**Automatic sampler for sorbent tubes, feeding a gas chromatograph**

**Who and why**
- Air-quality and materials laboratories collect vapours on sorbent tubes. They want a batch heated out and analysed overnight without an operator.

**What it must do**
- Hold 20 capped tubes, each 6.35 x 89 mm and up to 25 g.
- Change from one tube to any other within 20 s.
- Tube heater setting up to 400 °C.
- Hold very volatile compounds at -20 °C or colder in a 22 °C room, then release them as one short, sharp plug.
- Elsewhere, keep the sample path at 200 °C or more within one minute of heating.
- Pass the sample to the chromatograph through a heated line.

**Where it stands**
- Bench space while running: 430 mm wide, 850 mm deep and 600 mm high, line included.
- Mass: 35 kg at most.

**Connections**
- 230 V through an IEC C14 inlet, 700 W.
- Helium at 4 bar, in 1/8 inch tube.
- Dry air at 5 bar, in 4 mm hose.
- Sample tubing 1/16 inch; the line ends in a needle for the injector.
- Start signal on a 9-pin D-sub socket.

**Safety**
- IEC 61010-1.
- No more than 50 N on a finger in any gap it can enter.
- Outer surfaces below 65 °C.

**Business**
- 200 a year.
- Works cost: €6,000 each.
- We are a small sheet-metal and machining shop. Tooling may cost €5,000 in all, and one fitter builds each instrument.

**Design reasoning**

**Nineteen cold tubes and one hot one**

The brief pulls two ways. One tube sits against a heater at up to 400 °C while nineteen others must stay cool enough to keep their samples. So I settle where the hot tube is before anything else.

For storage I compare three layouts. A single moving row at 20 mm pitch is 400 mm long and needs nearly twice that to pass a fixed station, against 430 mm of bench. A block of tubes with a gantry fits, but needs two powered axes to reach a tube, with their rails and sensors. A carousel needs one. I put 20 seats on a 250 mm circle, 39 mm apart.

The tube could be heated in its seat, with the oven under the disc. That puts the 400 °C block among the other tubes. Instead a push rod lifts the chosen tube 118 mm through its seat, up to a fixed needle. The oven's underside is then 48 mm above the disc, with a steel guard between them. The price is a long lift that must find its tube reliably.

**Finding the tube**

A 0.4 N m stepper drives the carousel through 20 and 80 tooth pulleys. That gives up to 1.6 N m before losses, and 40 full steps a place. Taking 2.3 kg at 125 mm radius, reaching 30°/s in 0.1 s needs 0.036 x 5.2 = 0.19 N m. The carousel can turn either way, so the longest move, 180°, takes 6 s.

A full step is 0.98 mm at the seats. The seat opens below into a 15 mm funnel for the 11.2 mm push rod, so it accepts 1.9 mm of error, nearly two steps. A slotted disc, dowelled to the same hub as the seats, confirms each place.

The spindle runs in two 6001 bearings 52 mm apart. A 50 N push down on the seat circle puts 50 x 125 / 52 = 120 N of side load on each, and 50 N along the spindle, which is little against that size's static rating of about 2.4 kN. One 8 mm aluminium arm carries both carousel and lift, so they share a datum. It has a bay for the push rod's gas elbow, which leaves a waist 78 mm wide with a second moment of 3,330 mm⁴. A 12 x 23 mm rib adds 12,170 mm⁴ even taken alone, or 6,590 at its screw holes.

**A lift too weak to hurt**

There is an 18 mm gap between disc and cover, and a finger fits. The lift motor on its 4 mm lead screw is rated at 100 N, twice the limit. So the nut lifts the carriage through two preloaded springs. Each is about 1.6 N/mm and compressed 9.5 mm. The pair gives 31 N, less 3.4 N of carriage weight, so it yields at about 27 N on the push rod. After 1.5 mm more, at 32 N, one blade uncovers two optical forks, and either makes the board block upward steps. The springs end at 4 mm and 41 N.

The push rod stands 47 mm from the guide rods. At 32 N that is 1.5 N m, or 33 N at each end of the 45 mm ball bushings. Bushings of 24 mm would see 63 N.

On the way down, a sprung cup pushes the tube off the upper needle with up to 5.7 N.

**Heating from one side**

A clamshell oven needs two moving halves. I use one grooved block and let the cups at the tube's ends take the side force. Dry air is already on site, so a 12 mm cylinder with 25 mm of stroke moves the block. It gives 113 mm² x 0.5 MPa = 57 N, about 40 N after its return spring. It is cheaper than a third stepper and driver, and it withdraws the oven when power fails. The last 1.5 mm works against a spring, which limits the force on the tube to 9 N.

The block is nickel-plated mild steel, because aluminium threads would go soft at 400 °C. At 0.35 kg it stores about 170 J/K. Two 100 W cartridges therefore raise it a little over 1 K/s before losses. Ceramic spacers 12 mm long hold it off its slide.

The cover passes within 9 mm of this block, so it is felt-lined steel; a plastic one would soften. A magnet holds it shut until oven and valve block are both below 60 °C. The oven alone isn't enough, because the needle holder, just behind the cover, runs near 200 °C. The holder takes its heat from those two, so it is then as cool; opening takes longer.

**One hot path, one cold spot**

Separate solenoids in the sample path would add unheated volume. I buy a six-port rotary valve with its actuator and seat it in an aluminium block at 220 °C. Smaller blocks carry that heat to the upper needle and to the trap's inlet. The capillaries from valve to trap and to the line lie along a 3 mm aluminium shroud.

The trap is a thin 1/8 inch tube clamped in a block on a two-stage thermoelectric cooler. Its heater is wound in glass braid that passes about 0.1 W/K. Firing from -30 to 400 °C loses 0.1 x 430 = 43 W of its 80 W into the block, for a few seconds. I accept that in return for direct cooling. Carrier then flows backwards, so the sample leaves by the hot end.

**Making 200 a year without moulds**

The cabinet is laser-cut, folded and powder-coated steel, 2 mm for the base and 1.5 mm for the skins. About 1 m² of skin at 2 mm would add 3.9 kg and use most of the mass margin. Screws go into clinch nuts, since no thread is cut in sheet.

The rounded lower front would suit an injection mould, but one that size costs several times the tooling budget. I cut it from ABS sheet, 4 mm thick except for the 8 mm screw lugs, bend the two bands hot over forms, bond the parts and paint them. It takes more labour and almost no tooling. Its drum reaches 334 mm ahead of the cabinet's front feet, so on those alone a hard push there would tilt the instrument until the pedestal, 4 mm clear, met the bench. A fifth foot, screwed to the arm through the pedestal's floor and 108 mm behind the drum's front, takes that push.

Plates, arms and all blocks but the oven's are milled from 6061, with related bores sized in one set-up. Seats, caps and spacers are turned. Small sheet brackets and flags are laser-cut stainless. Valve, actuator, heated line, screen, supplies, motors, bearings and rail are bought.

**Wires, hoses, assembly and service**

A steel partition separates the hot bay from the electrics, and leads cross it through snap-in plates. Nothing is wired to the disc, so it turns without end. The lift's gas tube and the oven's leads hang in free loops. Opening the cover drops a relay that cuts heaters, motors and the oven's air. The air valve has its own plug type, so it can't be swapped with a gas solenoid.

The fitter builds the chassis, carousel drive, manifold and partition as bench units, then joins them on the base. Dowels and spigots line up carousel, lift and valve. Piping, wiring and leak testing come while both sides are open. For service the valve lid draws forward, and so does the trap once its plug and clamp are out and its unions undone.

**Check against the brief**

- Twenty tubes: met. How warm the waiting ones get is to be measured; whether twenty runs fit one night depends on the chromatograph's cycle, still to be worked out. Change of tube in 20 s: met, about 15 s. The oven takes 0.8 s and the lift 3.4 s, each twice, and the turn up to 6 s.
- Bench space: met at 390 mm wide over hinges and screws, 769 mm deep to the hanging line, and 534 mm high. The open cover swings about another 100 mm to the left.
- Mass: estimated at 30 kg, to be weighed.
- 400 °C setting: missed. The silicone septa are rated to 350 °C, and the aluminium top cap's neck sits in the block's groove. The groove must clear that neck by a gap, found by test at 400 °C, that keeps the septa below 350 °C; the needle's end then gets less heat from the oven.
- 200 °C path: missed. I estimate 185 °C at the needle holder's nose after one minute with the oven at 300 °C, and 205 °C after three. The holder needs a small heater inside its bore, because the sprung cup passes 1 mm outside it. Its power, with the groove clear of the cap's neck, is to be worked out and taken from the 160 W left below, and the cover's magnet must then wait for the holder too. Neither the groove's gap nor this heater is in the model yet, and both hold up its release. The heated line, the shroud's capillaries and the trap's inlet are still to be tested.
- -20 °C: to be tested. I estimate -30 °C at the block, give or take 5 K. The short, sharp plug isn't shown yet: it needs the trap's heating rate and the peak's width measured.
- 230 V, 700 W: heaters and cooler take 540 W, which leaves 160 W for the holder's new heater and the rest. To be measured.
- Helium and air: the connections match; tightness to be tested.
- Inlet, start socket, 1/16 inch tubing and injector needle: met.
- 50 N on a finger: met statically, 41 N from the lift at the springs' end and 13 N from the carousel. Impact is to be tested. If a lone fork failed, the motor's full force would follow after 4 mm, so either of the two stops the lift alone. At the top of every lift, against its stop, the board mutes each in turn, and the other must stop the motor within 2 mm, or the lift stays locked. After 2.5 mm the nut's screw heads would meet the coupling.
- 65 °C surfaces: missed. A tube just heated is back on the open disc in about 4 s, its aluminium cap still near the holder's 185 °C or hotter. The disc needs a lid that stays locked until the caps are cool; the model has none, so release waits for it. Other surfaces and IEC 61010-1: to be tested. The cover in front of the oven is the doubtful place: I must work out its temperature with the block at 400 °C, and if it passes 65 °C, bow the cover further out for thicker felt, because the needle's hood clears the felt by only 1.4 mm.
- €6,000 and the tooling limit: not costed; parts, labour and bending forms must be priced before release. The air cylinder, the single carousel motor and the sheet-built front serve them.

One more thing worries me. The 5.7 N that strips the tube from its needle must beat septum friction after many piercings. That friction has to be measured over a septum's life. If it wins, the cup needs a stiffer spring, but the lift must overcome that spring and the septum's friction together, within the 27 N at which it yields.

design.py (build123d, millimetres) builds the pieces and their assembly, and ends with product, the parts list, where each made piece names the folder of its shop programs. Its other words: bodies: what moves as one, the first standing still; joins: how the copies of a body hold; joints: a tree, each at 0 in the pose drawn; after: joints that move first; holds_by: the pair that keeps a setting, or hand, or load; stops: copies that meet at the end of a range; couples: gears, screws, belts and cables; followers: pushed along until they touch; springs: their two ends; cables: drawn only; order: each copy with the way it comes from, and how far; show: about six seconds of the product at work; comes_out: pulls right out; tube: a soft hose that may be pinched shut; yearly: how many are made in a year; spec: the ratings, loads, sizes and flows of such a product; drives: what moves each axis; tools: tool points with their payload; unit: two parts of one bought reducer or screw. Part 1 of 5:

FILE: design.py
"""Twenty-place carousel sampler for sorbent tubes, with heated transfer line to a gas chromatograph."""

from functools import cache
from math import acos, asin, atan2, cos, degrees, hypot, radians, sin, tan

from build123d import *

# Datum: x = 0 on the carousel axis, y = 0 on the cabinet's front, z = 0 on the bench.

UP, DOWN, FORE, AFT, EAST, WEST = (0, 0, 1), (0, 0, -1), (0, -1, 0), (0, 1, 0), (1, 0, 0), (-1, 0, 0)
HOME = Location()
CORNER, FOOT = (Align.MIN,) * 3, (Align.CENTER, Align.CENTER, Align.MIN)
CUT = Mode.SUBTRACT
PITCH = {3: 0.5, 4: 0.7, 5: 0.8, 6: 1}  # ISO metric coarse
CLEAR = {3: 3.4, 4: 4.5, 5: 5.5, 6: 6.6}  # ISO 273 medium
CLINCH = {3: (4.2, 6.3, 1.5), 4: (5.4, 7.9, 2)}  # self-clinching nuts: shank, body, height
SUNK_HEAD = 2.24  # ISO 10642 head, in diameters
TOOTHED = {3: (3.2, 6, 0.4), 4: (4.3, 8, 0.5), 5: (5.3, 10, 0.6)}  # DIN 6798 A, pressed flat: bore, outside, thickness


def facing(way, *points, x=None):
    """A place at each point, with its z along way: a screw there has its head on that side."""
    return [Location(Plane(p, x_dir=x or ((0, 1, 0) if abs(way[0]) == 1 else (1, 0, 0)), z_dir=way)) for p in points]


def on(place, *points, way=UP):
    """The same for points given in a piece's own coordinates."""
    return [place * p for p in facing(way, *points)]


def under(places, depth):
    """Nuts on the far side of what is depth thick."""
    return [p * facing(DOWN, (0, 0, -depth))[0] for p in places]


def raised(places, height):
    return [p * Pos(0, 0, height) for p in places]


def polar(r, angle):
    return r * cos(radians(angle)), r * sin(radians(angle))


def grid(a, b):
    return [(i * a / 2, j * b / 2) for i in (-1, 1) for j in (-1, 1)]


# Cabinet
LEFT, RIGHT, DEPTH, SKIRT, TOP = -166, 214, 380, 8, 485
SKIN, BASE_T = 1.5, 2
BEND = 2 * SKIN  # outer radius of the skins' bends
FLOOR = SKIRT + BASE_T
BACK = DEPTH - 2 * SKIN  # inner face of the rear panel
FLANGE, TRAY_H = 16, 20
POST_W, BAND_Z, SEAM = 70, 457, 0.8
VENT_Y, VENT_PITCH, VENTS, VENT_W, VENT_H, VENT_ROWS = 131, 8.1, 24, 3.5, 28, (59, 108, 356, 404)
LIP_L, LIP_W, LIP_LAP = 280, 22, 8
WALL_X = 56  # left face of the partition
APRON_W, APRON_Z = 141, 188  # its flange that shuts the mains bay below the gas panel
PANEL_X, PANEL_Z, STEP_Z, STEP_OUT, CHEEK = 72, 198, 302, 16, 22
LEAN = degrees(atan2(STEP_OUT, TOP - STEP_Z))
SCREEN_X, SCREEN_UP, BEZEL, DISPLAY, SCREEN_BOX = 144, 91, (120, 148, 4), (86, 113), (110, 138, 32)
GAUGE_XZ, GAUGE_D = (95, 246), 40
KNOB_X, NEEDLE_KNOB_Z, REGULATOR_Z, NECK_D = 133, 278, 221, 8
METER_X, METER_Z, METER, METER_PORTS = 184, 247, (22, 78, 22), 56
COVER_Z, COVER_TOP, COVER_EDGE, COVER_GAP, BOW_R, BOW_ANGLE = 208, 485, 22, 0.5, 208, 29
COVER_HALF = (WALL_X - LEFT) / 2
COVER_X = LEFT + COVER_HALF
BOW_TIP = -COVER_EDGE - COVER_HALF * tan(radians(BOW_ANGLE))
BOW_Y = BOW_TIP + BOW_R / cos(radians(BOW_ANGLE))
CATCH_Z, STRIKE_H, STRIKE_W, HINGE_Z, HINGE_OUT, COVER_SWING = 250, 30, 22, (250, 440), 2.5, 110
CATCH_L, CATCH_HOLES = 25, [(14, -14), (14, 14)]
LINE_X, LINE_Y, LINE_Z, LINE_D, LINE_R = 151, 56, 420, 24, 35
COLLAR_D, COLLAR_H, COLLAR_THREAD, COLLAR_L, COLLAR_BORE = 42, 4, 32, 13, LINE_D + 0.1

# Lower front
AXIS_Y, DRUM_R, DRUM_Z, RIM_Z, RIM_R, SHELL_T = -156, 164, 82, 196, 143, 4
PEDESTAL_R, PEDESTAL_Z, FLANK_R, DRUM_WRAP, SHOULDER_ANGLE, RIM_ROUND = 80, 4, (185, 158), 210, 56.2, 2
EASE = 5  # a short straight between two bends
JOINT_X, JOINT_R = 190, 8  # both bands curve out flat and meet the right cheek square
MOUTH_X, MOUTH_ANGLE, EAR_Y, EAR_Z, EAR_T, DIMPLE_X = 80, 135, 10, (41, 155), 8, 202

# Carousel
PLACES, RING_R, DISC_R, DISC_Z, DISC_T, GUIDE_R, GUIDE_Z, GUIDE_T = 20, 125, 139, 190, 3, 137, 172, 4
STEP = 360 / PLACES
STATION, LOADED = 108, 6  # the station's angle round the disc; tubes in the disc
SX, SY = polar(RING_R, STATION)[0], AXIS_Y + polar(RING_R, STATION)[1]
SEAT_D, SEAT_BORE, SEAT_SPIGOT, SEAT_COLLAR, SEAT_MOUTH = 14, 12.2, 16, 19, 15
PLATE_T = 8
ARM_Z = FLOOR + PLATE_T
ARM_R, ARM_LEFT, ARM_RIGHT, ARM_WAIST, ARM_BAY, ARM_END = 70, -76, 52, -26, (-60, -14), 86
PILLAR_D, PILLAR_H, PILLARS = 12, 44, [(x, y) for x in (-36, 36) for y in (-36, 72)]
PILLAR_PILOT, PILLAR_SPIGOT, PILLAR_THREAD = 9, 2, 14
RIB, RIB_Y, RIB_HOLES = (12, 23), (-142, -5), (-14, -40, -75, -118)
TABLE_Z, TABLE_T = ARM_Z + PILLAR_H, 6
TABLE_TOP = TABLE_Z + TABLE_T
HOUSING_D, HOUSING_H, HOUSING_FLANGE, HOUSING_PCD, HOUSING_LIP = 34, 66, 52, 42, 2
BEARING, BEARING_SPAN, SLEEVE_D = (12, 28, 8), 52, 16  # 6001
LOW_BEARING_Z = TABLE_Z + HOUSING_LIP
COLLAR_Z = LOW_BEARING_Z + BEARING_SPAN + BEARING[2]
SPINDLE_Z, SPINDLE_END, PULLEY_Z, PULLEY_H = 28, 10, 42, 16
STEP_CLEAR = 1  # the spindle's step stays clear of the pulley, so that the locknut clamps spacers and inner rings
HUB_Z, HUB_D, HUB_FLANGE, HUB_FLANGE_Z, HUB_PCD, HUB_PILOT, HUB_DOWEL_YS = 142, 28, 62, 157, 50, 24, (25, -21)
WHEEL_TEETH, PINION_TEETH, BELT_SPAN = 80, 20, 56.8  # GT2, belt of 220
CODE_R, CODE_T, CODE_SLOT, INDEX_R, HOME_R, FORK_REACH, FORK_HOLES = 45, 0.5, 0.5, 42.5, 37, 14.5, 19
FORK_Z, TABLE_EARS = HUB_FLANGE_Z - CODE_T / 2, (146, 26)
MOTOR, MOTOR_HOLES, MOTOR_PILOT = (42, 40, 24), 31, 22  # NEMA 17: square, length, shaft
MOTOR_PLUG = (0, -MOTOR[0] / 2 - 8, 5 - MOTOR[1])

# Sample tube and its caps
TUBE_D, TUBE_L, CAP_D, CAP_HEAD, CAP_NECK, CAP_NECK_D, CAP_SKIN = 6.35, 89, 14, 7, 12, 11, 1
SEPTUM_D, SEPTUM_L, SEPTUM_T, CAP_GUIDE = 7.6, 9, 3, 6.5
FOOT_CAP_D, FOOT_CAP_H, FOOT_KNURL, FOOT_KNURL_Z, FOOT_NOSE, FOOT_TIP, FOOT_HOLE = 9.4, 16, 9.1, (8, 13), 3, 3.2, 2.4
TUBE_TOP = DISC_Z + CAP_HEAD - CAP_SKIN - SEPTUM_T
TUBE_FOOT = TUBE_TOP - TUBE_L - SEPTUM_T - FOOT_NOSE

# Lift and stripper
LIFT, RODS_Y, RODS_X, SCREW_X, LEAD = 135, 10, (-60, 40), 8, 4
CARRIAGE_Z, CARRIAGE_H, CARRIAGE_X, CARRIAGE_HALF, FINGER_H, FINGER_R = 22, 20, (-72, 52), 13, 12, 10
PUSH_D, PUSH_SPIGOT, PUSH_L, CUP_D, CUP_MOUTH, CUP_DEPTH = 11.2, 10, 72, 9.6, 10.6, 13
NEEDLE_D, NEEDLE_OUT, NEEDLE_SEAT = 1.6, 9, 7
LOWER_NEEDLE_OUT = 10  # its side port lies clear above the septum, and its point 3 below the cup's rim
BUSHING = (8, 15, 45)  # LM8LUU: the long kind, for the push rod stands off the screw
TUBE_LIFT = LIFT - (TUBE_FOOT - (CARRIAGE_Z + PUSH_L - CUP_DEPTH))
NUT_FLANGE, NUT_HOLES, YOKE = 3.5, [polar(8, 45 + 90 * k) for k in range(4)], (46, 22, 2)
RELIEF, RELIEF_XS, RELIEF_STEM, RELIEF_GUIDE, RELIEF_HEAD = 4, (-17, 17), 5, 6.4, (9, 2)
RELIEF_WIRE, RELIEF_D, RELIEF_COILS, RELIEF_FREE, RELIEF_L = 0.9, 8.5, 8, 28, 18.5  # the pair gives at 27 N on the push rod, and trips its forks at 32 N
RELIEF_H = NUT_FLANGE + YOKE[2] + RELIEF_L + RELIEF_HEAD[1]
RELIEF_BEAM_Z, RELIEF_PITCH, FORK_LAP, CLIP_X, CLIP_DROP, CLIP_OUT = 26, 8, 1.5, -40, 9, 8  # yoke and stripper uncover their beams as they rise by the lap
WALL_Y, PLATE_LEFT, PLATE_FOOT, PLATE_TOP = 70, -118, -90, 454
DECK_Z, DECK_X, DECK_FRONT = 214, (-116, 50), -12
DECK_TOP = DECK_Z + PLATE_T
GUIDES_X, BRACKET_Z, STRIPPER_T, NOSE_Z, NOSE_D, NOSE_RECESS = (-82, -104), 405, 10, 200, 17, 3
NOSE_BORE, NOSE_STEM, NOSE_SPIGOT, STRIPPER_END, STRIPPER_BACK = 11, 13.5, 12.5, 9, RODS_Y + 10
GUARD_X, GUARD_Z, GUARD_SLOT, GUARD_SLOTS, GUARD_PITCH, GUARD_SLOTS_AT = (-135, 54), 180, (2.5, 16), 8, 4.5, (31, 196)
GUARD_LEG = (74, 80)  # beside the disc, where the rim is open, the guard goes down further than a finger
BAFFLE_Z, BAFFLE_GAP, BAFFLE_HOLE = COVER_Z + 1, 3, 19
FLAG_T, FLAG_H, FLAG_LAP = 1, 10, 1  # the flag's edge cuts each beam only in the last millimetre of the lift
FLAG_X, FLAG_Z = CARRIAGE_X[0] - FLAG_T / 2, CARRIAGE_Z + 14
LIFT_BEAMS = FLAG_Z - FLAG_H / 2 + FLAG_LAP, FLAG_Z + FLAG_H / 2 + LIFT - FLAG_LAP

# Oven
STROKE, OVERTRAVEL, FLOAT = 25, 1.5, 3  # the ram goes on against its spring once the groove lies on the tube
OVEN_Y, OVEN_Z, OVEN, OVEN_LIP, GROOVE = SY + STROKE - OVERTRAVEL, 238, (30, 22, 67), 4, 6.5
OVEN_TOP, NECK_GROOVE, NECK_GROOVE_L, GROOVE_END_R = OVEN_Z + OVEN[2], CAP_NECK_D + 0.2, 13, 3
HEATER_XY, PROBE_XY, OVEN_STUDS, WASHER_T = (8.5, 9), (12, 2), (22, 54), 1
SPACER_L, SHIELD_W, SLED_W, SLED_L, SLED_T, RAIL_H, RAM_Z = 12, 42, 24, 35, 2, 10, 246
SLED_Y = OVEN_Y + OVEN[1] + SPACER_L + SKIN
PIN_STEM, PIN_D, PIN_COLLAR, PIN_THREAD, CLIP = 5, 9, (11, 6), 10.5, (4, 9, 0.7)  # DIN 6799 4
PRESSER_WIRE, PRESSER_D, PRESSER_COILS, PRESSER_FREE, PRESSER_L = 0.7, 7, 10, 32, 23  # 9 N on the tube
RAIL_Y, RAIL_L, RAIL_HOLES = -4, 70, (5, 25, 45, 65)
LEAD_BUSH, EARTH_BUSH = (1.7, 3.15, 8), (2.8, 5, 8)  # four leads and the earth are anchored in ceramic bushes at both ends of their swing
LEAD_OFF, LEAD_ZS, TRIP_X = 1.4, [OVEN_TOP + z for z in (8, 13, 18, 23, 29)], 5.4
SHIELD_BUSH_XS, PLATE_BUSH_X = (PROBE_XY[0], -HEATER_XY[0] - LEAD_OFF, HEATER_XY[0] + LEAD_OFF, -TRIP_X, -13), -110

# Valve and trap
VALVE_X, VALVE_Z, BLOCK_Y, BLOCK_Z, BLOCK, BLOCK_STUDS, VALVE_BORE = -18, 400, 20, 358, (60, 24, 72), (46, 48), 26
VALVE_HOLES, VALVE_FLANGE_T = 42, 4
BOX_X, BOX_Z, BOX_FRONT, LINING = (-64, 48), (350, 454), -20, 6
SNOUT_R, SNOUT_H, SNOUT_FLANGE, SNOUT_SCREWS, SNOUT_PINS, SNOUT_GROOVE = 7.5, 22, (10, 16), (-25, -13), (-39, -19), (2, 4)
HOLDER_D, HOLDER_BORE, HOLDER_L, HOLDER_SEAT, HOLDER_Z = 9, 4, 56, 14, DISC_Z + CAP_HEAD + TUBE_LIFT
UNION_L, UNION_DEPTH = 24, 6
SHROUD_T, SHROUD_BEND, SHROUD_FRONT, SHROUD_X, SHROUD_ENDS = 3, 4, -9, (VALVE_X - BLOCK[0] / 2, 37), (40, 50)
SINK_X, SINK_Z, COLD, PELTIER_T, SINK, SINK_BASE, SINK_SPAN = 13, 305, (58, 21, 40), 6.5, (80, 36, 80), 10, 50
SINK_RISE, SINK_WALL, SINK_THREAD, FINS, FIN_T, FIN_PITCH = 4, 6, 9, 32, 0.5, 2  # sink and fan stand a little high, over the cooler's leads
TRAP_X, TRAP_Y, TRAP_Z, TRAP_L, TRAP_D, TRAP_PLUG = 24, 50, 264, 82, 3.2, (9, 8, 13)
WINDING_D, WINDING_Z, TRAP_BORE = 5, (21, 73), 2.7  # its glass braid passes 0.1 W/K to block and clamp: 43 W of the 80 when it fires to 400 C
CLAMP, CLAMP_GAP, CLAMP_HOLES, BREAK = (20, 6, 34), 1, 13, (10, 5)  # above the clamp the trap runs free for 20, up to its hot nut
TRAP_BLOCK, TRAP_BLOCK_HOLES, TRAP_WAY_D = (20, 38, 16), (6, 18), 17
JACKET_T, JACKET_FRONT, COOLER_WAY_X, COOLER_WAY_W = 6, 15, SINK_X - 14, 14

# Gas manifold and electrics
MANIFOLD, STATIONS, GALLERY_Z, OUTLET_Z, PORT_OFF, SOLENOID_HOLES = (122, 30, 28), [14 + 18 * k for k in range(6)], 15, 6, 4, 21
DESORB, COLUMN, FLUSH, AIR, TRAP_VENT, TUBE_VENT = STATIONS
BOARD, BOARD_LIFT = (200, 130, 1.6), 10
BOARD_HOLES = [(x, y) for x in (5, 68, 132, 195) for y in (5, 125)] + [(5, 65), (195, 65)]
SOCKETS = {  # the middle of each keyed plug on the board
    **{name: (x, 8) for name, x in {
        "oven relay": 16, "valve relay": 26, "trap relay": 36, "line relay": 46, "cooler relay": 56, "safety relay": 84, "supply": 99, "cover": 112,
        "trap fan": 124, **{f"solenoid {k + 1}": 144 + 10 * k for k in range(5)}}.items()},
    **{name: (8, y) for name, y in {
        "carousel motor": 20, "lift motor": 34, "oven open": 46, "oven shut": 55, "index": 77, "home": 89, "lift down": 101, "lift up": 113}.items()},
    **{name: (x, 122) for name, x in {
        "oven heat": 18, "trap heat": 28, "valve heat": 38, "line heat": 48, "cold block": 58, "pressure": 84, "stripper": 95.5, "screen": 108,
        "relief": 121, "actuator": 150, "chromatograph": 170, "case fan": 184}.items()},
    "air valve": (192, 36),
}
ENTRY_D, ENTRY_FIELD, EARTH_WAYS, EARTH_PITCH, FUSE_HOLES = 38, 32, 10, 9, (-19, 19)
FAN_XZ, FAN, FAN_HOLES = (-60, 390), 80, 71.5
DSUB_HOLES, DSUB_SHELL, DSUB_CUTOUT, JACK_D, JACK_PITCH = 25, (19.3, 10.7), (20.5, 11.5), 2.85, 0.635  # IEC 60807-3 shell 1, 4-40 UNC

# Where the pieces stand
BASE_AT, ARM_AT = Pos(0, 0, SKIRT), Pos(0, 0, FLOOR)
LEFT_AT, PARTITION_AT, RIGHT_AT, REAR_AT = Pos(LEFT, 0, 0), Pos(WALL_X, 0, 0), Pos(RIGHT, 0, 0), Pos(0, BACK, 0)
PANEL_AT, COVER_AT, SHELL_AT = Pos(PANEL_X, 0, 0), Pos(COVER_X, 0, COVER_Z), Pos(0, AXIS_Y, 0)
TABLE_AT, PLATE_AT, DECK_AT, BRACKET_AT = Pos(0, AXIS_Y, TABLE_Z), Pos(0, WALL_Y, 0), Pos(0, 0, DECK_Z), Pos(GUIDES_X[0], RODS_Y, BRACKET_Z)
CARRIAGE_AT, STRIPPER_AT = Pos(0, RODS_Y, CARRIAGE_Z), Pos(SX, SY, DECK_TOP)
NUT_AT = CARRIAGE_AT * Pos(SCREW_X, 0, CARRIAGE_H)
YOKE_AT, RELIEFS = NUT_AT * Pos(0, 0, NUT_FLANGE), on(NUT_AT, *[(x, 0, 0) for x in RELIEF_XS])
RELIEF_SEATS = raised(RELIEFS, NUT_FLANGE + YOKE[2])
CLIP_AT = facing(AFT, (CLIP_X, RODS_Y + CARRIAGE_HALF, RELIEF_BEAM_Z + CLIP_DROP))[0]
STRIPPER_FLAG_AT = facing(FORE, (0, STRIPPER_BACK + FLAG_T, 0))[0]
OVEN_AT, SLED_AT = Pos(SX, OVEN_Y, OVEN_Z), Pos(SX, SLED_Y, DECK_TOP + RAIL_H)
BLOCK_AT, SNOUT_AT, BOX_AT = Pos(VALVE_X, BLOCK_Y, VALVE_Z), Pos(SX, SY, BLOCK_Z), Pos(0, WALL_Y, BOX_Z[0])
PIN_AT = facing(AFT, (SX, SLED_Y, RAM_Z))[0]
SINK_AT, TRAP_AT = Pos(SINK_X, WALL_Y + PLATE_T, SINK_Z), Pos(TRAP_X, TRAP_Y, TRAP_Z)
TRAP_BLOCK_AT, TRAP_UNION_AT = Pos(VALVE_X + BLOCK[0] / 2, BLOCK_Y, BLOCK_Z), Pos(TRAP_X, TRAP_Y, BLOCK_Z)
HOLDER_AT, LINE_TAIL_AT = Pos(SX, SY, HOLDER_Z), facing(WEST, (BOX_X[1], LINE_Y, LINE_Z))[0]
FOOT_UNION_AT = facing(DOWN, (TRAP_X, TRAP_Y, TRAP_Z + UNION_DEPTH))[0]
COLD_AT, CLAMP_AT = SINK_AT * Pos(0, -PELTIER_T, 0), Pos(TRAP_X, TRAP_Y, SINK_Z - COLD[2] / 2)
MANIFOLD_AT, FILTER_AT = Pos(-120, 250, FLOOR), Pos(20, 280, FLOOR)
SUPPLY_12_AT, TRANSFORMER_AT, STRIP_AT, EARTH_AT = Pos(152, 140, FLOOR), Pos(150, 262, FLOOR), Pos(140, 342, FLOOR), Pos(192, 320, FLOOR)
FASCIA_AT = facing(FORE, (SCREEN_X, -STEP_OUT, STEP_Z))[0] * Rot(-LEAN, 0, 0)
SCREEN_AT = FASCIA_AT * Pos(0, SCREEN_UP, 0)
GAUGE_AT, NEEDLE_VALVE_AT, REGULATOR_AT, METER_AT = facing(
    FORE, (GAUGE_XZ[0], 0, GAUGE_XZ[1]), (KNOB_X, 0, NEEDLE_KNOB_Z), (KNOB_X, 0, REGULATOR_Z), (METER_X, 0, METER_Z))
SUPPLY_24_AT, RELAY_AT, *SSRS = facing(EAST, (WALL_X + SKIN, 240, 90), *[(WALL_X + SKIN, 100 + 48 * k, 210) for k in range(6)])
BOARD_AT = facing(EAST, (WALL_X + BOARD_LIFT, 140, 300))[0]
FUSES = facing(EAST, *[(WALL_X + SKIN, y, z) for y, z in ((104, 258), (200, 164), (260, 164))])  # line, trap, transformer
CATCH_AT = facing(WEST, (WALL_X, -COVER_GAP, CATCH_Z))[0]
ENTRIES = {"Apron entry": facing(AFT, (110, 0, 58))[0], **{f"{name} entry": facing(EAST, (WALL_X, y, z))[0] for name, y, z in (
    ("Gas", 104, 150), ("Station", 170, 270), ("Middle", 240, 270), ("Rear", 310, 270), ("Top", 170, 455))}}
EARTH_BAR_AT, CHASSIS_EARTH = Pos(-14.5, 338, FLOOR), facing(AFT, (-55, WALL_Y + PLATE_T, 125))[0]
EARTH_STUDS = {  # on the inner face of each sheet
    "Partition": facing(WEST, (WALL_X, 338, 90))[0], "Rear panel": facing(FORE, (30, BACK, 90), x=WEST)[0],
    "Left wall": facing(EAST, (LEFT + SKIN, 338, 200), x=FORE)[0], "Top frame": facing(DOWN, (8, 360, TOP - SKIN))[0],
    "Side panel": facing(WEST, (RIGHT - SKIN, 345, 320))[0], "Station cover": facing(EAST, (LEFT + SKIN, -11, 385), x=FORE)[0]}
SHIELD_BUSHES = facing(AFT, *[(SX + x, SLED_Y - SKIN / 2 + LEAD_BUSH[2] / 2, z) for x, z in zip(SHIELD_BUSH_XS, LEAD_ZS)])
PLATE_BUSHES = facing(AFT, *[(PLATE_BUSH_X, WALL_Y + PLATE_T, z) for z in LEAD_ZS])
INLET_AT, GC_SOCKET_AT, *BULKHEADS = facing(AFT, (150, BACK + SKIN, 130), (105, BACK + SKIN, 400), *[(-124 + 40 * k, BACK + SKIN, 110) for k in range(4)])
CASE_FAN_AT = facing(FORE, (FAN_XZ[0], BACK, FAN_XZ[1]))[0]
TRAP_FAN_AT = SINK_AT * facing(AFT, (0, SINK[1], SINK_RISE))[0]
RAM_AT, ACTUATOR_AT = facing(AFT, (SX, WALL_Y + PLATE_T, RAM_Z), (VALVE_X, WALL_Y + PLATE_T, VALVE_Z))
THROTTLE_AT = RAM_AT * Pos(0, 0, 55)
GAS_WAY, GAS_WAY_D = facing(AFT, (36, WALL_Y + PLATE_T, VALVE_Z - 4.5))[0], 14
VALVE_AT = BLOCK_AT * facing(FORE, (0, 0, 0))[0]
TABLE_MOTOR_AT, LIFT_MOTOR_AT = facing(DOWN, (0, AXIS_Y + BELT_SPAN, TABLE_TOP), (SCREW_X, RODS_Y, DECK_TOP))
HINGES = [Pos(LEFT - HINGE_OUT, 0, z) for z in HINGE_Z]
FEET = facing(UP, *[(x, y, 0) for x in (LEFT + 13, RIGHT - 13) for y in (14, 344)])
ARM_FOOT = facing(UP, (0, -212, 0))[0]  # takes a push on the drum
SEATS = [SHELL_AT * Rot(0, 0, STATION + STEP * k) * Pos(RING_R, 0, 0) for k in range(PLACES)]
FORK_BRACKETS = [SHELL_AT * Rot(0, 0, turn) * Pos(r + FORK_REACH, 0, TABLE_TOP) for turn, r in ((0, INDEX_R), (180, HOME_R))]
FORKS = [  # index, home, lift down, lift up, stripper, relief twice
    *[b * facing(WEST, (0, 0, FORK_Z - TABLE_TOP), x=UP)[0] for b in FORK_BRACKETS], *facing(FORE, *[(FLAG_X, WALL_Y, z) for z in LIFT_BEAMS]),
    *facing(WEST, (DECK_X[0], STRIPPER_BACK + FLAG_T / 2, DECK_Z + PLATE_T / 2)), *facing(AFT, *[(SCREW_X, RODS_Y + CARRIAGE_HALF, RELIEF_BEAM_Z + z) for z in (0, RELIEF_PITCH)])]
CUTOUTS = [OVEN_AT * facing(AFT, (0, OVEN[1], sum(OVEN_STUDS) / 2))[0], BLOCK_AT * facing(EAST, (BLOCK[0] / 2, 12, 0), x=UP)[0]]
SOLENOIDS = [MANIFOLD_AT * Pos(x, 0, MANIFOLD[2]) for x in (DESORB, COLUMN, FLUSH, TRAP_VENT, TUBE_VENT, AIR)]
FRONT_PORT, REAR_PORT = ({x: on(MANIFOLD_AT, (x + PORT_OFF, way[1] * MANIFOLD[1] / 2, OUTLET_Z), way=way)[0] for x in STATIONS} for way in (FORE, AFT))
PURGE_PORT, AIR_PORT = (on(MANIFOLD_AT, (AIR - PORT_OFF, way[1] * MANIFOLD[1] / 2, GALLERY_Z), way=way)[0] for way in (FORE, AFT))
CARRIER_PORT, VENT_PORT = on(MANIFOLD_AT, (0, 0, GALLERY_Z), way=WEST) + on(MANIFOLD_AT, (MANIFOLD[0], 0, GALLERY_Z), way=EAST)
PIPE_PORTS = [FRONT_PORT[DESORB], *[REAR_PORT[x] for x in STATIONS if x != AIR], CARRIER_PORT, VENT_PORT]
CAPILLARY_PORTS, HOSE_PORTS, TRANSDUCER_AT = [FRONT_PORT[COLUMN], FRONT_PORT[FLUSH]], [FRONT_PORT[AIR], AIR_PORT], FRONT_PORT[TUBE_VENT]

# Where the screws stand: each place is the face that the head bears on
FOOT_SCREWS = [f * facing(DOWN, (0, 0, SKIRT - 3))[0] for f in FEET]
ARM_FOOT_SCREW = on(ARM_FOOT, (0, 0, SKIRT - 3), way=DOWN)
ARM_SCREWS = facing(DOWN, *[(x, y, SKIRT) for x, y in ((-36, 14), (24, 34), (-64, 54), (40, 54))])
PILLAR_FEET = on(SHELL_AT, *[(x, y, FLOOR) for x, y in PILLARS], way=DOWN)
PILLAR_HEADS = on(TABLE_AT, *[(x, y, TABLE_T) for x, y in PILLARS])
RIB_SCREWS = facing(UP, *[(0, y, ARM_Z + RIB[1]) for y in RIB_HOLES])
HOUSING_SCREWS = on(TABLE_AT, *[(*polar(HOUSING_PCD / 2, 45 + 90 * k), 2 * TABLE_T) for k in range(4)])
TABLE_MOTOR_SCREWS = on(TABLE_MOTOR_AT, *[(x, y, TABLE_T) for x, y in grid(MOTOR_HOLES, MOTOR_HOLES)])
LIFT_MOTOR_SCREWS = on(LIFT_MOTOR_AT, *[(x, y, PLATE_T) for x, y in grid(MOTOR_HOLES, MOTOR_HOLES)])
FORK_SCREWS = [s for f in FORKS for s in on(f, (-FORK_HOLES / 2, 0, 3), (FORK_HOLES / 2, 0, 3))]
FORK_BRACKET_SCREWS = [s for b in FORK_BRACKETS for s in on(b, (10, -5, SKIN), (10, 5, SKIN))]
GUIDE_SCREWS = on(SHELL_AT, *[(*polar(HUB_PCD / 2, 45 + 90 * k), GUIDE_Z + GUIDE_T) for k in range(4)])
CODE_SCREWS = on(SHELL_AT, *[(*polar(HUB_PCD / 2, turn), HUB_FLANGE_Z - CODE_T) for turn in (15, 195)], way=DOWN)
HUB_DOWELS = on(SHELL_AT, *[(0, y, GUIDE_Z + GUIDE_T) for y in HUB_DOWEL_YS])
DISC_SCREWS = on(SHELL_AT, (0, 0, DISC_Z))
SHELL_SCREWS = facing(DOWN, (0, -190, FLOOR - SHELL_T), (20, -70, FLOOR - SHELL_T))
EAR_SCREWS = facing(WEST, *[(LEFT, EAR_Y, z) for z in EAR_Z]) + facing(EAST, *[(RIGHT, EAR_Y, z) for z in EAR_Z])
PLATE_FOOT_SCREWS = facing(DOWN, *[(x, WALL_Y + PLATE_T / 2, FLOOR) for x in (-66, -10, 42)])
PLATE_DOWELS = facing(DOWN, *[(x, WALL_Y + PLATE_T / 2, FLOOR) for x in (-42, 18)])
DECK_SCREWS = facing(AFT, *[(x, WALL_Y + PLATE_T, DECK_Z + PLATE_T / 2) for x in (-100, -15, 40)])
DECK_DOWELS = facing(AFT, *[(x, WALL_Y + PLATE_T, DECK_Z + PLATE_T / 2) for x in (-70, 12)])
BRACKET_SCREWS = facing(AFT, *[(x, WALL_Y + PLATE_T, BRACKET_Z + PLATE_T / 2) for x in GUIDES_X])
NUT_SCREWS, RELIEF_SCREWS, CLIP_SCREWS = on(YOKE_AT, *[(x, y, YOKE[2]) for x, y in NUT_HOLES]), raised(RELIEFS, RELIEF_H), raised([CLIP_AT], SKIN)
FLAG_SCREWS = facing(WEST, *[(CARRIAGE_X[0] - FLAG_T, RODS_Y + y, FLAG_Z) for y in (-9, 9)])
STRIPPER_FLAG_SCREWS = facing(AFT, *[(sum(GUIDES_X) / 2 + x, STRIPPER_BACK + FLAG_T, DECK_TOP + STRIPPER_T / 2) for x in (-3.2, 3.2)])
RAIL_SCREWS = facing(UP, *[(SX, RAIL_Y + y, DECK_TOP + 3) for y in RAIL_HOLES[:2] + RAIL_HOLES[3:]])  # the third hole lies under the block
SLED_SCREWS = on(SLED_AT, *[(x, SLED_L / 2 + y, SLED_T) for x, y in grid(15, 10)])  # MGN9C carriage
OVEN_SCREWS = facing(AFT, *[(SX, SLED_Y + SLED_T, OVEN_Z + z) for z in OVEN_STUDS])
RAM_SCREWS = on(RAM_AT, (-7.75, -7.75, -PLATE_T), (7.75, 7.75, -PLATE_T), way=DOWN)
CUTOUT_SCREWS = [s for c in CUTOUTS for s in on(c, (-12, 0, 1), (12, 0, 1))]
BLOCK_SCREWS = facing(AFT, *[(VALVE_X + x, WALL_Y + PLATE_T, VALVE_Z + z) for x, z in grid(*BLOCK_STUDS)])
BLOCK_DOWELS = facing(AFT, *[(VALVE_X, WALL_Y + PLATE_T, VALVE_Z + side * BLOCK_STUDS[1] / 2) for side in (-1, 1)])
VALVE_SCREWS = on(VALVE_AT, *[(0, side * VALVE_HOLES / 2, VALVE_FLANGE_T) for side in (-1, 1)])
TRAP_BLOCK_SCREWS = on(TRAP_BLOCK_AT, *[(TRAP_BLOCK[0], y, TRAP_BLOCK[2] / 2) for y in TRAP_BLOCK_HOLES], way=EAST)
SNOUT_BOLTS = facing(FORE, *[(x, BLOCK_Y - SNOUT_FLANGE[0], BLOCK_Z + SNOUT_FLANGE[1] / 2) for x in SNOUT_SCREWS])
SNOUT_DOWELS = facing(FORE, *[(x, BLOCK_Y, BLOCK_Z + SNOUT_FLANGE[1] / 2) for x in SNOUT_PINS])
SHROUD_SCREWS = facing(WEST, *[(SHROUD_X[0] - SHROUD_T, SHROUD_ENDS[0] - 7, VALVE_Z - z) for z in (2, 13)])
SHROUD_FRONT_SCREWS = on(TRAP_BLOCK_AT, *[(x, SHROUD_FRONT - SHROUD_T - BLOCK_Y, TRAP_BLOCK[2] / 2) for x in (4, 12)], way=FORE)
ACTUATOR_SCREWS = on(ACTUATOR_AT, (-29, 0, 4), (29, 0, 4))
LID_SCREWS = facing(FORE, *[(x, BOX_FRONT, BOX_Z[1] + 8) for x in (BOX_X[0] + 14, BOX_X[1] - 14)])
SINK_SCREWS = on(SINK_AT, *[(x, -PLATE_T, z) for x, z in grid(SINK_SPAN, 62)], way=FORE)
COLD_SCREWS = on(COLD_AT, *[(x, -COLD[1] - 0.5, 0) for x in (-SINK_SPAN / 2, SINK_SPAN / 2)], way=FORE)
CLAMP_SCREWS = on(CLAMP_AT, *[(side * CLAMP_HOLES / 2, -CLAMP_GAP / 2 - CLAMP[1], CLAMP[2] / 2) for side in (-1, 1)], way=FORE)
TRAP_FAN_SCREWS = on(TRAP_FAN_AT, *[(x, y, 25) for x, y in grid(FAN_HOLES, FAN_HOLES)])
CASE_FAN_SCREWS = on(CASE_FAN_AT, *[(x, y, -SKIN) for x, y in grid(FAN_HOLES, FAN_HOLES)], way=DOWN)
SOLENOID_SCREWS = [s for v in SOLENOIDS for s in on(v, (0, -SOLENOID_HOLES / 2, 10), (0, SOLENOID_HOLES / 2, 10))]
MANIFOLD_SCREWS = on(MANIFOLD_AT, (5, -9, -BASE_T), (MANIFOLD[0] - 5, 9, -BASE_T), way=DOWN)
FILTER_SCREWS = on(FILTER_AT, (-16, 0, 2), (16, 0, 2))
SUPPLY_12_SCREWS = on(SUPPLY_12_AT, (0, -30, -BASE_T), (0, 30, -BASE_T), way=DOWN)
STRIP_SCREWS = on(STRIP_AT, (-42, 0, 6), (42, 0, 6))
EARTH_BAR_SCREWS = on(EARTH_BAR_AT, *[(side * 50, 0, 10) for side in (-1, 1)])
GUARD_SCREWS = facing(FORE, *[(x, DECK_FRONT - SKIN, DECK_Z + PLATE_T / 2) for x in (-95, 40)])
BAFFLE_SCREWS = facing(FORE, *[(x, DECK_FRONT - 2 * SKIN, 200) for x in (-75, 2)])
SUPPLY_24_SCREWS = on(SUPPLY_24_AT, *[(x, y, -SKIN) for x, y in grid(150, 50)], way=DOWN)
RELAY_SCREWS = [s for r in (RELAY_AT, *SSRS) for s in on(r, (0, -24, 4), (0, 24, 4))]
FUSE_SCREWS = [s for f in FUSES for s in on(f, *[(x, 0, 4) for x in FUSE_HOLES])]
STANDOFFS = on(BOARD_AT, *[(x, y, -BOARD_LIFT) for x, y in BOARD_HOLES])
BOARD_SCREWS = on(BOARD_AT, *[(x, y, BOARD[2]) for x, y in BOARD_HOLES])
CATCH_SCREWS = on(CATCH_AT, *[(x, y, -SKIN) for x, y in CATCH_HOLES], way=DOWN)
PARTITION_FEET = facing(DOWN, *[(WALL_X + 10, y, SKIRT) for y in (30, 190, 345)])
PARTITION_TIES = facing(EAST, *[(WALL_X + SKIN, WALL_Y + PLATE_T / 2, z) for z in (60, 245, 385)])
LEFT_SCREWS = facing(WEST, *[(LEFT, y, FLOOR + 11) for y in (60, 200, 340)])
TOP_SCREWS = facing(UP, *[(LEFT + 9, y, TOP) for y in (114, 350)])
POST_SCREWS = facing(DOWN, (RIGHT - 10, 52, SKIRT))
REAR_SCREWS = facing(AFT, *[(x, BACK + SKIN, z) for x, z in (
    *[(x, FLOOR + 11) for x in (-110, 20, 170)], *[(x, z) for x in (LEFT + 10, WALL_X + 10) for z in (60, 250, 440)], *[(x, TOP - 10) for x in (-110, 170)])])
SIDE_SCREWS = facing(AFT, *[(RIGHT - 10, DEPTH, z) for z in (60, 250, 440)])
INLET_SCREWS, GC_SCREWS = on(INLET_AT, (-20, 0, 3), (20, 0, 3)), on(GC_SOCKET_AT, (-DSUB_HOLES / 2, 0, 1), (DSUB_HOLES / 2, 0, 1))
HINGE_SCREWS = [s for y in (8, -8) for h in HINGES for s in on(h, (HINGE_OUT - SKIN, y, -12), (HINGE_OUT - SKIN, y, 12), way=WEST)]
PUSH_SET_SCREW = facing(WEST, (SX - FINGER_R, SY, CARRIAGE_Z + FINGER_H / 2))
HUB_SET_SCREW = on(SHELL_AT, (13.5, 0, HUB_Z + 7), way=EAST)
HOLDER_SET_SCREW = on(SNOUT_AT, (-SNOUT_R, 0, SNOUT_FLANGE[1] / 2), way=WEST)
OVEN_HEATERS = on(OVEN_AT, *[(side * HEATER_XY[0], HEATER_XY[1], OVEN[2]) for side in (-1, 1)])
BLOCK_TOP = BLOCK_Z + BLOCK[2] - VALVE_Z
BLOCK_HEATER, BLOCK_PROBE = on(BLOCK_AT, (20, 7, BLOCK_TOP), (-20, 7, BLOCK_TOP))
BLOCK_EARTH = BLOCK_AT * facing(UP, (-10, 16, BLOCK_TOP), x=WEST)[0]
OVEN_EARTH = OVEN_AT * facing(UP, (10, 17.5, OVEN[2]), x=AFT)[0]
OVEN_PROBE, COLD_PROBE = on(OVEN_AT, (*PROBE_XY, OVEN[2]))[0], on(COLD_AT, (0, -12, -COLD[2] / 2), way=DOWN)[0]
HEATER_SET_SCREWS = [s for h in OVEN_HEATERS for s in on(h, (0, 13, -40), way=AFT)] + on(BLOCK_HEATER, (0, -7, -23), way=FORE)

# No thread is cut in sheet: each has self-clinching nuts on its far face, of the hardened kind in stainless.
FOOT_NUTS = under(FOOT_SCREWS, 3 + BASE_T)
SHEET_NUTS = {
    "Base": (under(LEFT_SCREWS + REAR_SCREWS[:3], SKIN + BASE_T) + under(FILTER_SCREWS, 2 + BASE_T) + under(STRIP_SCREWS, 6 + BASE_T)
             + under(EARTH_BAR_SCREWS, 10 + BASE_T)),
    "Left wall": under(TOP_SCREWS + REAR_SCREWS[3:6] + HINGE_SCREWS[:4], 2 * SKIN),
    "Partition": under(RELAY_SCREWS + FUSE_SCREWS, 4 + SKIN) + under(PARTITION_FEET, BASE_T + SKIN) + under(REAR_SCREWS[6:9], 2 * SKIN),
    "Top frame": under(POST_SCREWS, BASE_T + SKIN) + under(REAR_SCREWS[9:], 2 * SKIN),
    "Rear panel": under(SIDE_SCREWS, 2 * SKIN) + under(INLET_SCREWS, 3 + SKIN),
    "Station cover": under(HINGE_SCREWS[4:], 2 * SKIN),
    "Valve box": under(LID_SCREWS, 2 * SKIN),
}
FORK_NUTS, BAFFLE_NUTS = under(FORK_SCREWS[:4], 3 + SKIN), under(BAFFLE_SCREWS, 2 * SKIN)


# Features

def block(x0, x1, y0, y1, z0, z1, mode=Mode.ADD):
    with Locations((min(x0, x1), min(y0, y1), min(z0, z1))):
        Box(abs(x1 - x0), abs(y1 - y0), abs(z1 - z0), align=CORNER, mode=mode)


def boss(d, z0, z1, places=(HOME,), mode=Mode.ADD):
    with Locations(*[(p if isinstance(p, Location) else Pos(*p)) * Pos(0, 0, z0) for p in places]):
        Cylinder(d / 2, z1 - z0, align=FOOT, mode=mode)


def hexagon(flats, z0, z1, place=HOME):
    with BuildSketch(Plane(place).offset(z0)) as section:
        RegularPolygon(flats / 2, 6, major_radius=False)
    extrude(section.sketch, z1 - z0)


def spun(*half):
    """A solid of revolution about z, from its half section (r, z)."""
    with BuildSketch(Plane.XZ) as section:
        Polygon(*half, align=None)
    revolve(section.sketch, Axis.Z)


def drill(places, d, depth, at=HOME, skip=0):
    """A hole under each place, beginning skip below it, in the piece that stands at at."""
    boss(d, -skip - depth, -skip, [at.inverse() * p for p in places], CUT)


def tap(places, d, depth, at=HOME, skip=0):
    """A blind thread, drilled three pitches deeper."""
    drill(places, d, depth, at, skip)
    drill(places, d - PITCH[d], depth + 3 * PITCH[d], at, skip)


def sink(places, d, depth, at=HOME):
    """Clearance hole with the countersink of ISO 10642."""
    drill(places, CLEAR[d], depth, at)
    with Locations(*[at.inverse() * p * Rot(180, 0, 0) for p in places]):
        Cone(SUNK_HEAD * d / 2, 0, SUNK_HEAD * d / 2, align=FOOT, mode=CUT)


def lead_in(places, d, size=0.4, at=HOME):
    with Locations(*[at.inverse() * p * Rot(180, 0, 0) for p in places]):
        Cone(d / 2 + size, 0, d / 2 + size, align=FOOT, mode=CUT)


def fold(start, end, web, leg, height, t=SKIN):
    """A square flange, inner radius t. start to end is its outer corner; the web runs off along web and the flange along leg."""
    run = Vector(end) - Vector(start)
    with BuildSketch(Plane(start, x_dir=web, z_dir=Vector(web).cross(Vector(leg)))) as section:
        with Locations((2 * t, 2 * t)):
            Circle(2 * t)
            Circle(t, mode=CUT)
        Rectangle(2 * t, 2 * t, align=Align.MIN, mode=Mode.INTERSECT)
        with Locations((0, 2 * t)):
            Rectangle(t, height - 2 * t, align=Align.MIN)
    extrude(section.sketch, run.length, dir=run.normalized())


def folded(plane, corners, radii, t=SKIN):
    """Section of a sheet that lies left of the line through corners; radii are those of its inner faces."""
    points = [Vector(c) for c in corners]
    normals = [Vector(a.Y - b.Y, b.X - a.X).normalized() for a, b in zip(points, points[1:])]
    other = [p + (m + n) * (t / (1 + m.dot(n))) for p, m, n in zip(points, normals[:1] + normals, normals + normals[-1:])]
    lefts = [m.cross(n).Z > 0 for m, n in zip(normals, normals[1:])]
    with BuildSketch(plane) as section:
        with BuildLine():
            FilletPolyline(*points, radius=[r + t * left for r, left in zip(radii, lefts)])
            FilletPolyline(*other, radius=[r + t * (not left) for r, left in zip(radii, lefts)])
            Line(points[0], other[0])
            Line(points[-1], other[-1])
        make_face()
    return section.sketch


def vents():
    """Cuts four rows of slots in a side sheet's sketch."""
    with Locations(*[(VENT_Y + k * VENT_PITCH, z) for z in VENT_ROWS for k in range(VENTS)]):
        Rectangle(VENT_W, VENT_H, mode=CUT)


# Cabinet

def make_base():
    x0, x1, bend = LEFT + SKIN, RIGHT - SKIN, 2 * BASE_T
    with BuildPart() as p:
        with BuildSketch():
            Polygon((x0 + bend, 0), (x1 - bend, 0), (x1 - bend, BACK - bend), (x0 + bend, BACK - bend), align=None)
        extrude(amount=BASE_T)
        fold((x0, 30, 0), (x0, BACK - 8, 0), EAST, UP, TRAY_H, BASE_T)
        fold((x1, POST_W + 6, 0), (x1, BACK - 8, 0), WEST, UP, TRAY_H, BASE_T)
        fold((x0 + 8, BACK, 0), (x1 - 8, BACK, 0), FORE, UP, TRAY_H, BASE_T)
        drill(FOOT_NUTS, CLINCH[4][0], BASE_T, BASE_AT)
        drill(ARM_SCREWS, CLEAR[5], BASE_T, BASE_AT)
        drill(MANIFOLD_SCREWS, CLEAR[4], BASE_T, BASE_AT)
        drill(SUPPLY_12_SCREWS + PARTITION_FEET + POST_SCREWS, CLEAR[3], BASE_T, BASE_AT)
        drill(SHEET_NUTS["Base"], CLINCH[3][0], BASE_T, BASE_AT)
        drill([TRANSFORMER_AT], CLEAR[6], BASE_T, BASE_AT)
        drill([EARTH_AT], 4, BASE_T, BASE_AT)  # clinch stud M4
    return p.part

def make_left_wall():
    top = TOP - SKIN
    with BuildPart() as p:
        with BuildSketch(Plane.YZ):
            Polygon((0, SKIRT), (BACK - BEND, SKIRT), (BACK - BEND, top - BEND), (0, top - BEND), align=None)
            vents()
        extrude(amount=SKIN)
        fold((0, 0, top), (0, BACK - 6, top), DOWN, EAST, FLANGE)
        fold((0, BACK, SKIRT + TRAY_H + 4), (0, BACK, top - FLANGE - 4), FORE, EAST, FLANGE)
        drill(LEFT_SCREWS, CLEAR[3], SKIN, LEFT_AT)
        drill(EAR_SCREWS[:2], CLEAR[4], SKIN, LEFT_AT)
        drill(SHEET_NUTS["Left wall"], CLINCH[3][0], SKIN, LEFT_AT)
    return p.part


def make_partition():
    """Divides the hot bay from the electrics; its front flange shows between cover and fascia."""
    top, low, high = TOP - SKIN, SKIRT + TRAY_H + 4, TOP - FLANGE - 4
    with BuildPart() as p:
        with BuildSketch(Plane.YZ):
            Polygon((BEND, FLOOR + BEND), (BACK - 6, FLOOR + BEND), (BACK - 6, low), (BACK - BEND, low),
                    (BACK - BEND, top - BEND), (BEND, top - BEND), align=None)
        extrude(amount=SKIN)
        fold((0, 8, FLOOR), (0, BACK - 12, FLOOR), UP, EAST, FLANGE)
        fold((0, 28, top), (0, BACK - 12, top), DOWN, EAST, FLANGE)
        fold((0, BACK, low), (0, BACK, high), FORE, EAST, FLANGE)
        fold((0, 0, FLOOR + 2 * BEND), (0, 0, top - BEND), AFT, EAST, PANEL_X - WALL_X - 0.5)
        block(BEND, APRON_W, 0, SKIN, FLOOR + 2 * BEND, APRON_Z)
        block(2 * BEND, APRON_W, 0, SKIN, APRON_Z, PANEL_Z, CUT)
        drill(ENTRIES.values(), ENTRY_D, SKIN, PARTITION_AT, -SKIN)
        drill(facing(WEST, (0, LINE_Y, LINE_Z)), LINE_D + 2, SKIN)
        drill(SUPPLY_24_SCREWS + PARTITION_TIES, CLEAR[4], SKIN, PARTITION_AT)
        drill(CATCH_SCREWS, CLEAR[3], SKIN, PARTITION_AT)
        drill(SHEET_NUTS["Partition"] + raised(STANDOFFS, SKIN), CLINCH[3][0], SKIN, PARTITION_AT)
        with BuildSketch(Plane.YZ):  # air passes from the side vents to the rear fan
            with Locations((290, 452)), GridLocations(10, 0, 12, 1):
                SlotOverall(30, 4, rotation=90)
        extrude(amount=SKIN, mode=CUT)
    return p.part


def make_top_frame():
    """Top, right band and front post in one sheet; the post carries the fascia's wedge."""
    with BuildPart() as p:
        block(LEFT - RIGHT, -BEND, 0, BACK - BEND, TOP - SKIN, TOP)
        fold((0, 0, TOP), (0, BACK - BEND, TOP), WEST, DOWN, TOP - BAND_Z)
        with BuildSketch(Plane.YZ):
            Polygon((0, FLOOR), (2 * EAR_Y + 2, FLOOR), (2 * EAR_Y + 2, FLOOR + BEND), (POST_W, FLOOR + BEND), (POST_W, BAND_Z), (0, BAND_Z), align=None)
            Polygon((-STEP_OUT, STEP_Z), (0, STEP_Z), (0, TOP - BEND), (-BEND * tan(radians(LEAN)), TOP - BEND), align=None)
        extrude(amount=-SKIN)
        fold((0, 2 * EAR_Y + 5, FLOOR), (0, POST_W, FLOOR), UP, WEST, FLANGE)
        fold((LEFT - RIGHT + 20, BACK, TOP), (-8, BACK, TOP), FORE, DOWN, FLANGE)
        drill(EAR_SCREWS[2:], CLEAR[4], SKIN, RIGHT_AT)
        drill(TOP_SCREWS, CLEAR[3], SKIN, RIGHT_AT)
        drill(SHEET_NUTS["Top frame"], CLINCH[3][0], SKIN, RIGHT_AT)
        drill(facing(UP, (LINE_X, LINE_Y, TOP)), COLLAR_THREAD + 0.5, SKIN, RIGHT_AT)
    return p.part


def make_front_panel():
    """Gas panel and leaning screen fascia."""
    width, under = RIGHT - SKIN - PANEL_X, TOP - SKIN
    top_y = -SKIN * tan(radians(LEAN))
    rise, inward = Vector(0, sin(radians(LEAN)), cos(radians(LEAN))), Vector(0, cos(radians(LEAN)), -sin(radians(LEAN)))
    nose = Vector(0, -STEP_OUT, STEP_Z)
    with BuildPart() as p:
        corners = [(FLANGE, under), (top_y, under), (-STEP_OUT, STEP_Z), (0, STEP_Z), (0, PANEL_Z), (12, PANEL_Z)]
        extrude(folded(Plane.YZ, corners, [SKIN] * 4), width, dir=EAST)
        for z0, z1 in ((PANEL_Z, PANEL_Z + BEND + 1), (STEP_Z - BEND - 1, TOP)):
            block(0, BEND, -STEP_OUT, FLANGE, z0, z1, CUT)
        fold(nose + rise * 5, nose + rise * (under - STEP_Z - 5), EAST, inward, CHEEK)
        with Locations(PANEL_AT.inverse() * SCREEN_AT):
            Box(SCREEN_BOX[0] + 1, SCREEN_BOX[1] + 1, 4 * SKIN, mode=CUT)
        drill([GAUGE_AT], GAUGE_D + 0.5, SKIN, PANEL_AT)
        drill([NEEDLE_VALVE_AT, REGULATOR_AT], NECK_D + 0.5, SKIN, PANEL_AT)
        drill(on(METER_AT, (0, -METER_PORTS / 2, 0), (0, METER_PORTS / 2, 0)), 8.5, SKIN, PANEL_AT)
    return p.part


def make_side_panel():
    with BuildPart() as p:
        with BuildSketch(Plane.YZ):
            Polygon((POST_W + SEAM, SKIRT), (DEPTH - BEND, SKIRT), (DEPTH - BEND, BAND_Z - SEAM), (POST_W + SEAM, BAND_Z - SEAM), align=None)
            vents()
        extrude(amount=-SKIN)
        fold((0, DEPTH, SKIRT), (0, DEPTH, BAND_Z - SEAM), FORE, WEST, FLANGE)
        drill(SIDE_SCREWS, CLEAR[3], SKIN, RIGHT_AT)
    return p.part


def make_lip_strip():
    with BuildPart() as p:
        with BuildSketch():
            RectangleRounded(LIP_L, LIP_W, 3)
        extrude(amount=SKIN)
    return p.part


def make_rear_panel():
    with BuildPart() as p:
        block(LEFT, RIGHT - BEND - 0.2, 0, SKIN, SKIRT, TOP)
        with BuildSketch(Plane.XZ):
            with Locations(FAN_XZ):
                for k in range(-4, 5):
                    with Locations((8 * k, 0)):
                        SlotOverall(2 * round((37 ** 2 - (8 * k) ** 2) ** 0.5), 5, rotation=90)
            with Locations((INLET_AT.position.X, INLET_AT.position.Z)):
                RectangleRounded(28, 48, 2)  # IEC 60320 C14 module
            with Locations((GC_SOCKET_AT.position.X, GC_SOCKET_AT.position.Z)):
                RectangleRounded(*DSUB_CUTOUT, 1)  # D-sub 9
                SlotCenterToCenter(DSUB_HOLES, 3.2)
        extrude(amount=-SKIN, mode=CUT)
        drill(BULKHEADS, 8.5, SKIN, REAR_AT)
        drill(REAR_SCREWS + CASE_FAN_SCREWS, CLEAR[3], 2 * SKIN, REAR_AT)
        drill(SHEET_NUTS["Rear panel"], CLINCH[3][0], SKIN, REAR_AT)
    return p.part


COVER_LINE = [(-COVER_HALF, -COVER_GAP), (-COVER_HALF, -COVER_EDGE), (0, BOW_TIP), (COVER_HALF, -COVER_EDGE), (COVER_HALF, -COVER_GAP)]


def make_station_cover():
    strike = CATCH_Z - COVER_Z
    with BuildPart() as p:
        extrude(folded(Plane.XY, COVER_LINE, [SKIN, BOW_R - SKIN, SKIN]), COVER_TOP - COVER_Z, dir=UP)
        block(COVER_HALF - SKIN, COVER_HALF, -COVER_GAP - BEND, 0, strike - STRIKE_H / 2 - 2, strike + STRIKE_H / 2 + 2, CUT)
        fold((COVER_HALF, -COVER_GAP, strike - STRIKE_H / 2), (COVER_HALF, -COVER_GAP, strike + STRIKE_H / 2), FORE, WEST, STRIKE_W)
        drill(SHEET_NUTS["Station cover"], CLINCH[3][0], SKIN, COVER_AT)
    return p.part


def make_cover_cap():
    half, slope = COVER_HALF - SKIN, radians(BOW_ANGLE)
    edge = -COVER_EDGE + SKIN * (1 - sin(slope)) / cos(slope)
    with BuildPart() as p:
        with BuildSketch():
            with BuildLine():
                FilletPolyline((-half, -COVER_GAP), (-half, edge), (0, BOW_TIP + SKIN / cos(slope)), (half, edge), (half, -COVER_GAP),
                               radius=[SKIN, BOW_R - SKIN, SKIN])
                Line((half, -COVER_GAP), (-half, -COVER_GAP))
            make_face()
        extrude(amount=SKIN, dir=UP)
    return p.part


# Lower front: ABS sheet, bent hot and bonded; its seams are filled and sanded by hand before the whole is painted

def curve(start, heading, legs, inset=0):
    """Straights and arcs (radius, turn to the left), run inset to the left of the line that they describe."""
    here, edges = Vector(start) + Vector(polar(inset, heading + 90)), []
    for leg in legs:
        if isinstance(leg, tuple):
            (radius, turn), side = leg, 1 if leg[1] > 0 else -1
            centre = here + Vector(polar(side * radius - inset, heading + 90))
            middle, end = (centre - Vector(polar(side * radius - inset, heading + 90 + a)) for a in (turn / 2, turn))
            edges.append(Edge.make_three_point_arc(here, middle, end))
            heading += turn
        else:
            end = here + Vector(polar(leg, heading))
            edges.append(Edge.make_line(here, end))
        here = end
    return Wire(edges)


def closed(line, *corners):
    """The face inside a curve, shut by straights from its end through corners."""
    return Face(Wire([*line.edges(), *Wire.make_polygon([line @ 1, *corners, line @ 0], close=False).edges()]))


def to_joint(start, heading, legs):
    """Runs a band on along the cabinet's front to the right cheek."""
    return start, heading, [*legs, JOINT_X - (curve(start, heading, legs) @ 1).X]


FACE_Y = -AXIS_Y - SHELL_T
FLANK_RISE, FLANK_RUN = FACE_Y - EASE - JOINT_R, FLANK_R[1] - JOINT_R
SWEEPS = degrees(asin((FACE_Y - EASE) / FLANK_R[0])), degrees(asin(FLANK_RISE / hypot(FLANK_RUN, EASE)) - atan2(EASE, FLANK_RUN))
TOES = [side * (PEDESTAL_R + r - r * cos(radians(a))) for side, r, a in zip((-1, 1), FLANK_R, SWEEPS)]
PEDESTAL = to_joint((TOES[0], FACE_Y), SWEEPS[0] - 90,
                    [(FLANK_R[0], -SWEEPS[0]), EASE, (PEDESTAL_R, 180), EASE, (FLANK_R[1], -SWEEPS[1]), EASE, (JOINT_R, SWEEPS[1] - 90)])
ROUND = ((-DRUM_R, FACE_Y), -90, [FACE_Y, (DRUM_R, DRUM_WRAP), EASE, (SHELL_T, SHOULDER_ANGLE + 90 - DRUM_WRAP)])
SHOULDER = (FACE_Y - (curve(*ROUND) @ 1).Y) / sin(radians(SHOULDER_ANGLE)) - JOINT_R * tan(radians(SHOULDER_ANGLE / 2))
DRUM = to_joint(*ROUND[:2], [*ROUND[2], SHOULDER, (JOINT_R, -SHOULDER_ANGLE)])


def make_band(line, height):
    outer, inner = curve(*line), curve(*line, SHELL_T)
    with BuildPart() as p:
        extrude(Face(Wire([*outer.edges(), *inner.edges(), *[Edge.make_line(outer @ t, inner @ t) for t in (0, 1)]])), height, dir=UP)
    return p.part


def make_drum_band():
    return make_band(DRUM, RIM_Z - SHELL_T - DRUM_Z)


def make_pedestal_band():
    return make_band(PEDESTAL, DRUM_Z - PEDESTAL_Z)


def make_rim():
    edge = curve(*DRUM)
    with BuildPart() as p:
        with BuildSketch() as plan:
            add(closed(edge, (JOINT_X, -AXIS_Y), (0, -AXIS_Y), (0, FACE_Y)))
            Circle(RIM_R, mode=CUT)  # bore, and the mouth under the station
            Polygon((0, 0), (MOUTH_X, 0), (MOUTH_X, 2 * RIM_R), (-MOUTH_X, 2 * RIM_R), polar(2 * RIM_R, MOUTH_ANGLE), align=None, mode=CUT)
        extrude(plan.sketch, SHELL_T, dir=UP)
        fillet([e for e in p.edges().group_by(Axis.Z)[-1] if edge.distance_to((e @ 0.5) - Vector(0, 0, SHELL_T)) < 0.01], RIM_ROUND)
    return p.part


def make_drum_floor():
    with BuildPart() as p:
        with BuildSketch() as plan:
            add(closed(curve(*DRUM, SHELL_T), (0, RIM_R + 20)))
            add(closed(curve(*PEDESTAL, SHELL_T), (0, 2 * RIM_R)), mode=CUT)
            with Locations((0, FACE_Y - 6)):
                Rectangle(4 * DRUM_R, DRUM_R, align=(Align.CENTER, Align.MIN), mode=CUT)
        extrude(plan.sketch, SHELL_T, dir=UP)
    return p.part


def make_pedestal_floor():
    with BuildPart() as p:
        with BuildSketch() as plan:
            add(closed(curve(*PEDESTAL, SHELL_T), (0, 2 * RIM_R)))
            with Locations((TOES[0] + 8, -AXIS_Y - 0.5)):
                Rectangle(TOES[1] - TOES[0] - 18, 2 * RIM_R, align=(Align.MIN, Align.MAX), mode=Mode.INTERSECT)
        extrude(plan.sketch, SHELL_T, dir=UP)
        sink(SHELL_SCREWS, 4, SHELL_T, SHELL_AT * Pos(0, 0, FLOOR - SHELL_T))
        drill(ARM_FOOT_SCREW, 19.6, 3, SHELL_AT * Pos(0, 0, FLOOR - SHELL_T))  # the foot's seat, 2 deep
        drill(ARM_FOOT_SCREW, CLEAR[4], FLOOR - SKIRT + 3, SHELL_AT * Pos(0, 0, FLOOR - SHELL_T))
    return p.part


def make_left_cheek():
    with BuildPart() as p:
        block(LEFT, TOES[0], -SHELL_T, 0, PEDESTAL_Z, RIM_Z)
    return p.part


def make_right_cheek():
    with BuildPart() as p:
        block(JOINT_X, RIGHT - 1, -SHELL_T, 0, PEDESTAL_Z, RIM_Z)
        drill(facing(FORE, (DIMPLE_X, -SHELL_T, EAR_Z[1])), 4, 2)
    return p.part


def make_ear():  # takes a heat-set insert M4
    with BuildPart() as p:
        block(-EAR_Y, EAR_Y, -EAR_Y, EAR_Y, -EAR_T, 0)
        boss(5, -EAR_T, 0, mode=CUT)
    return p.part
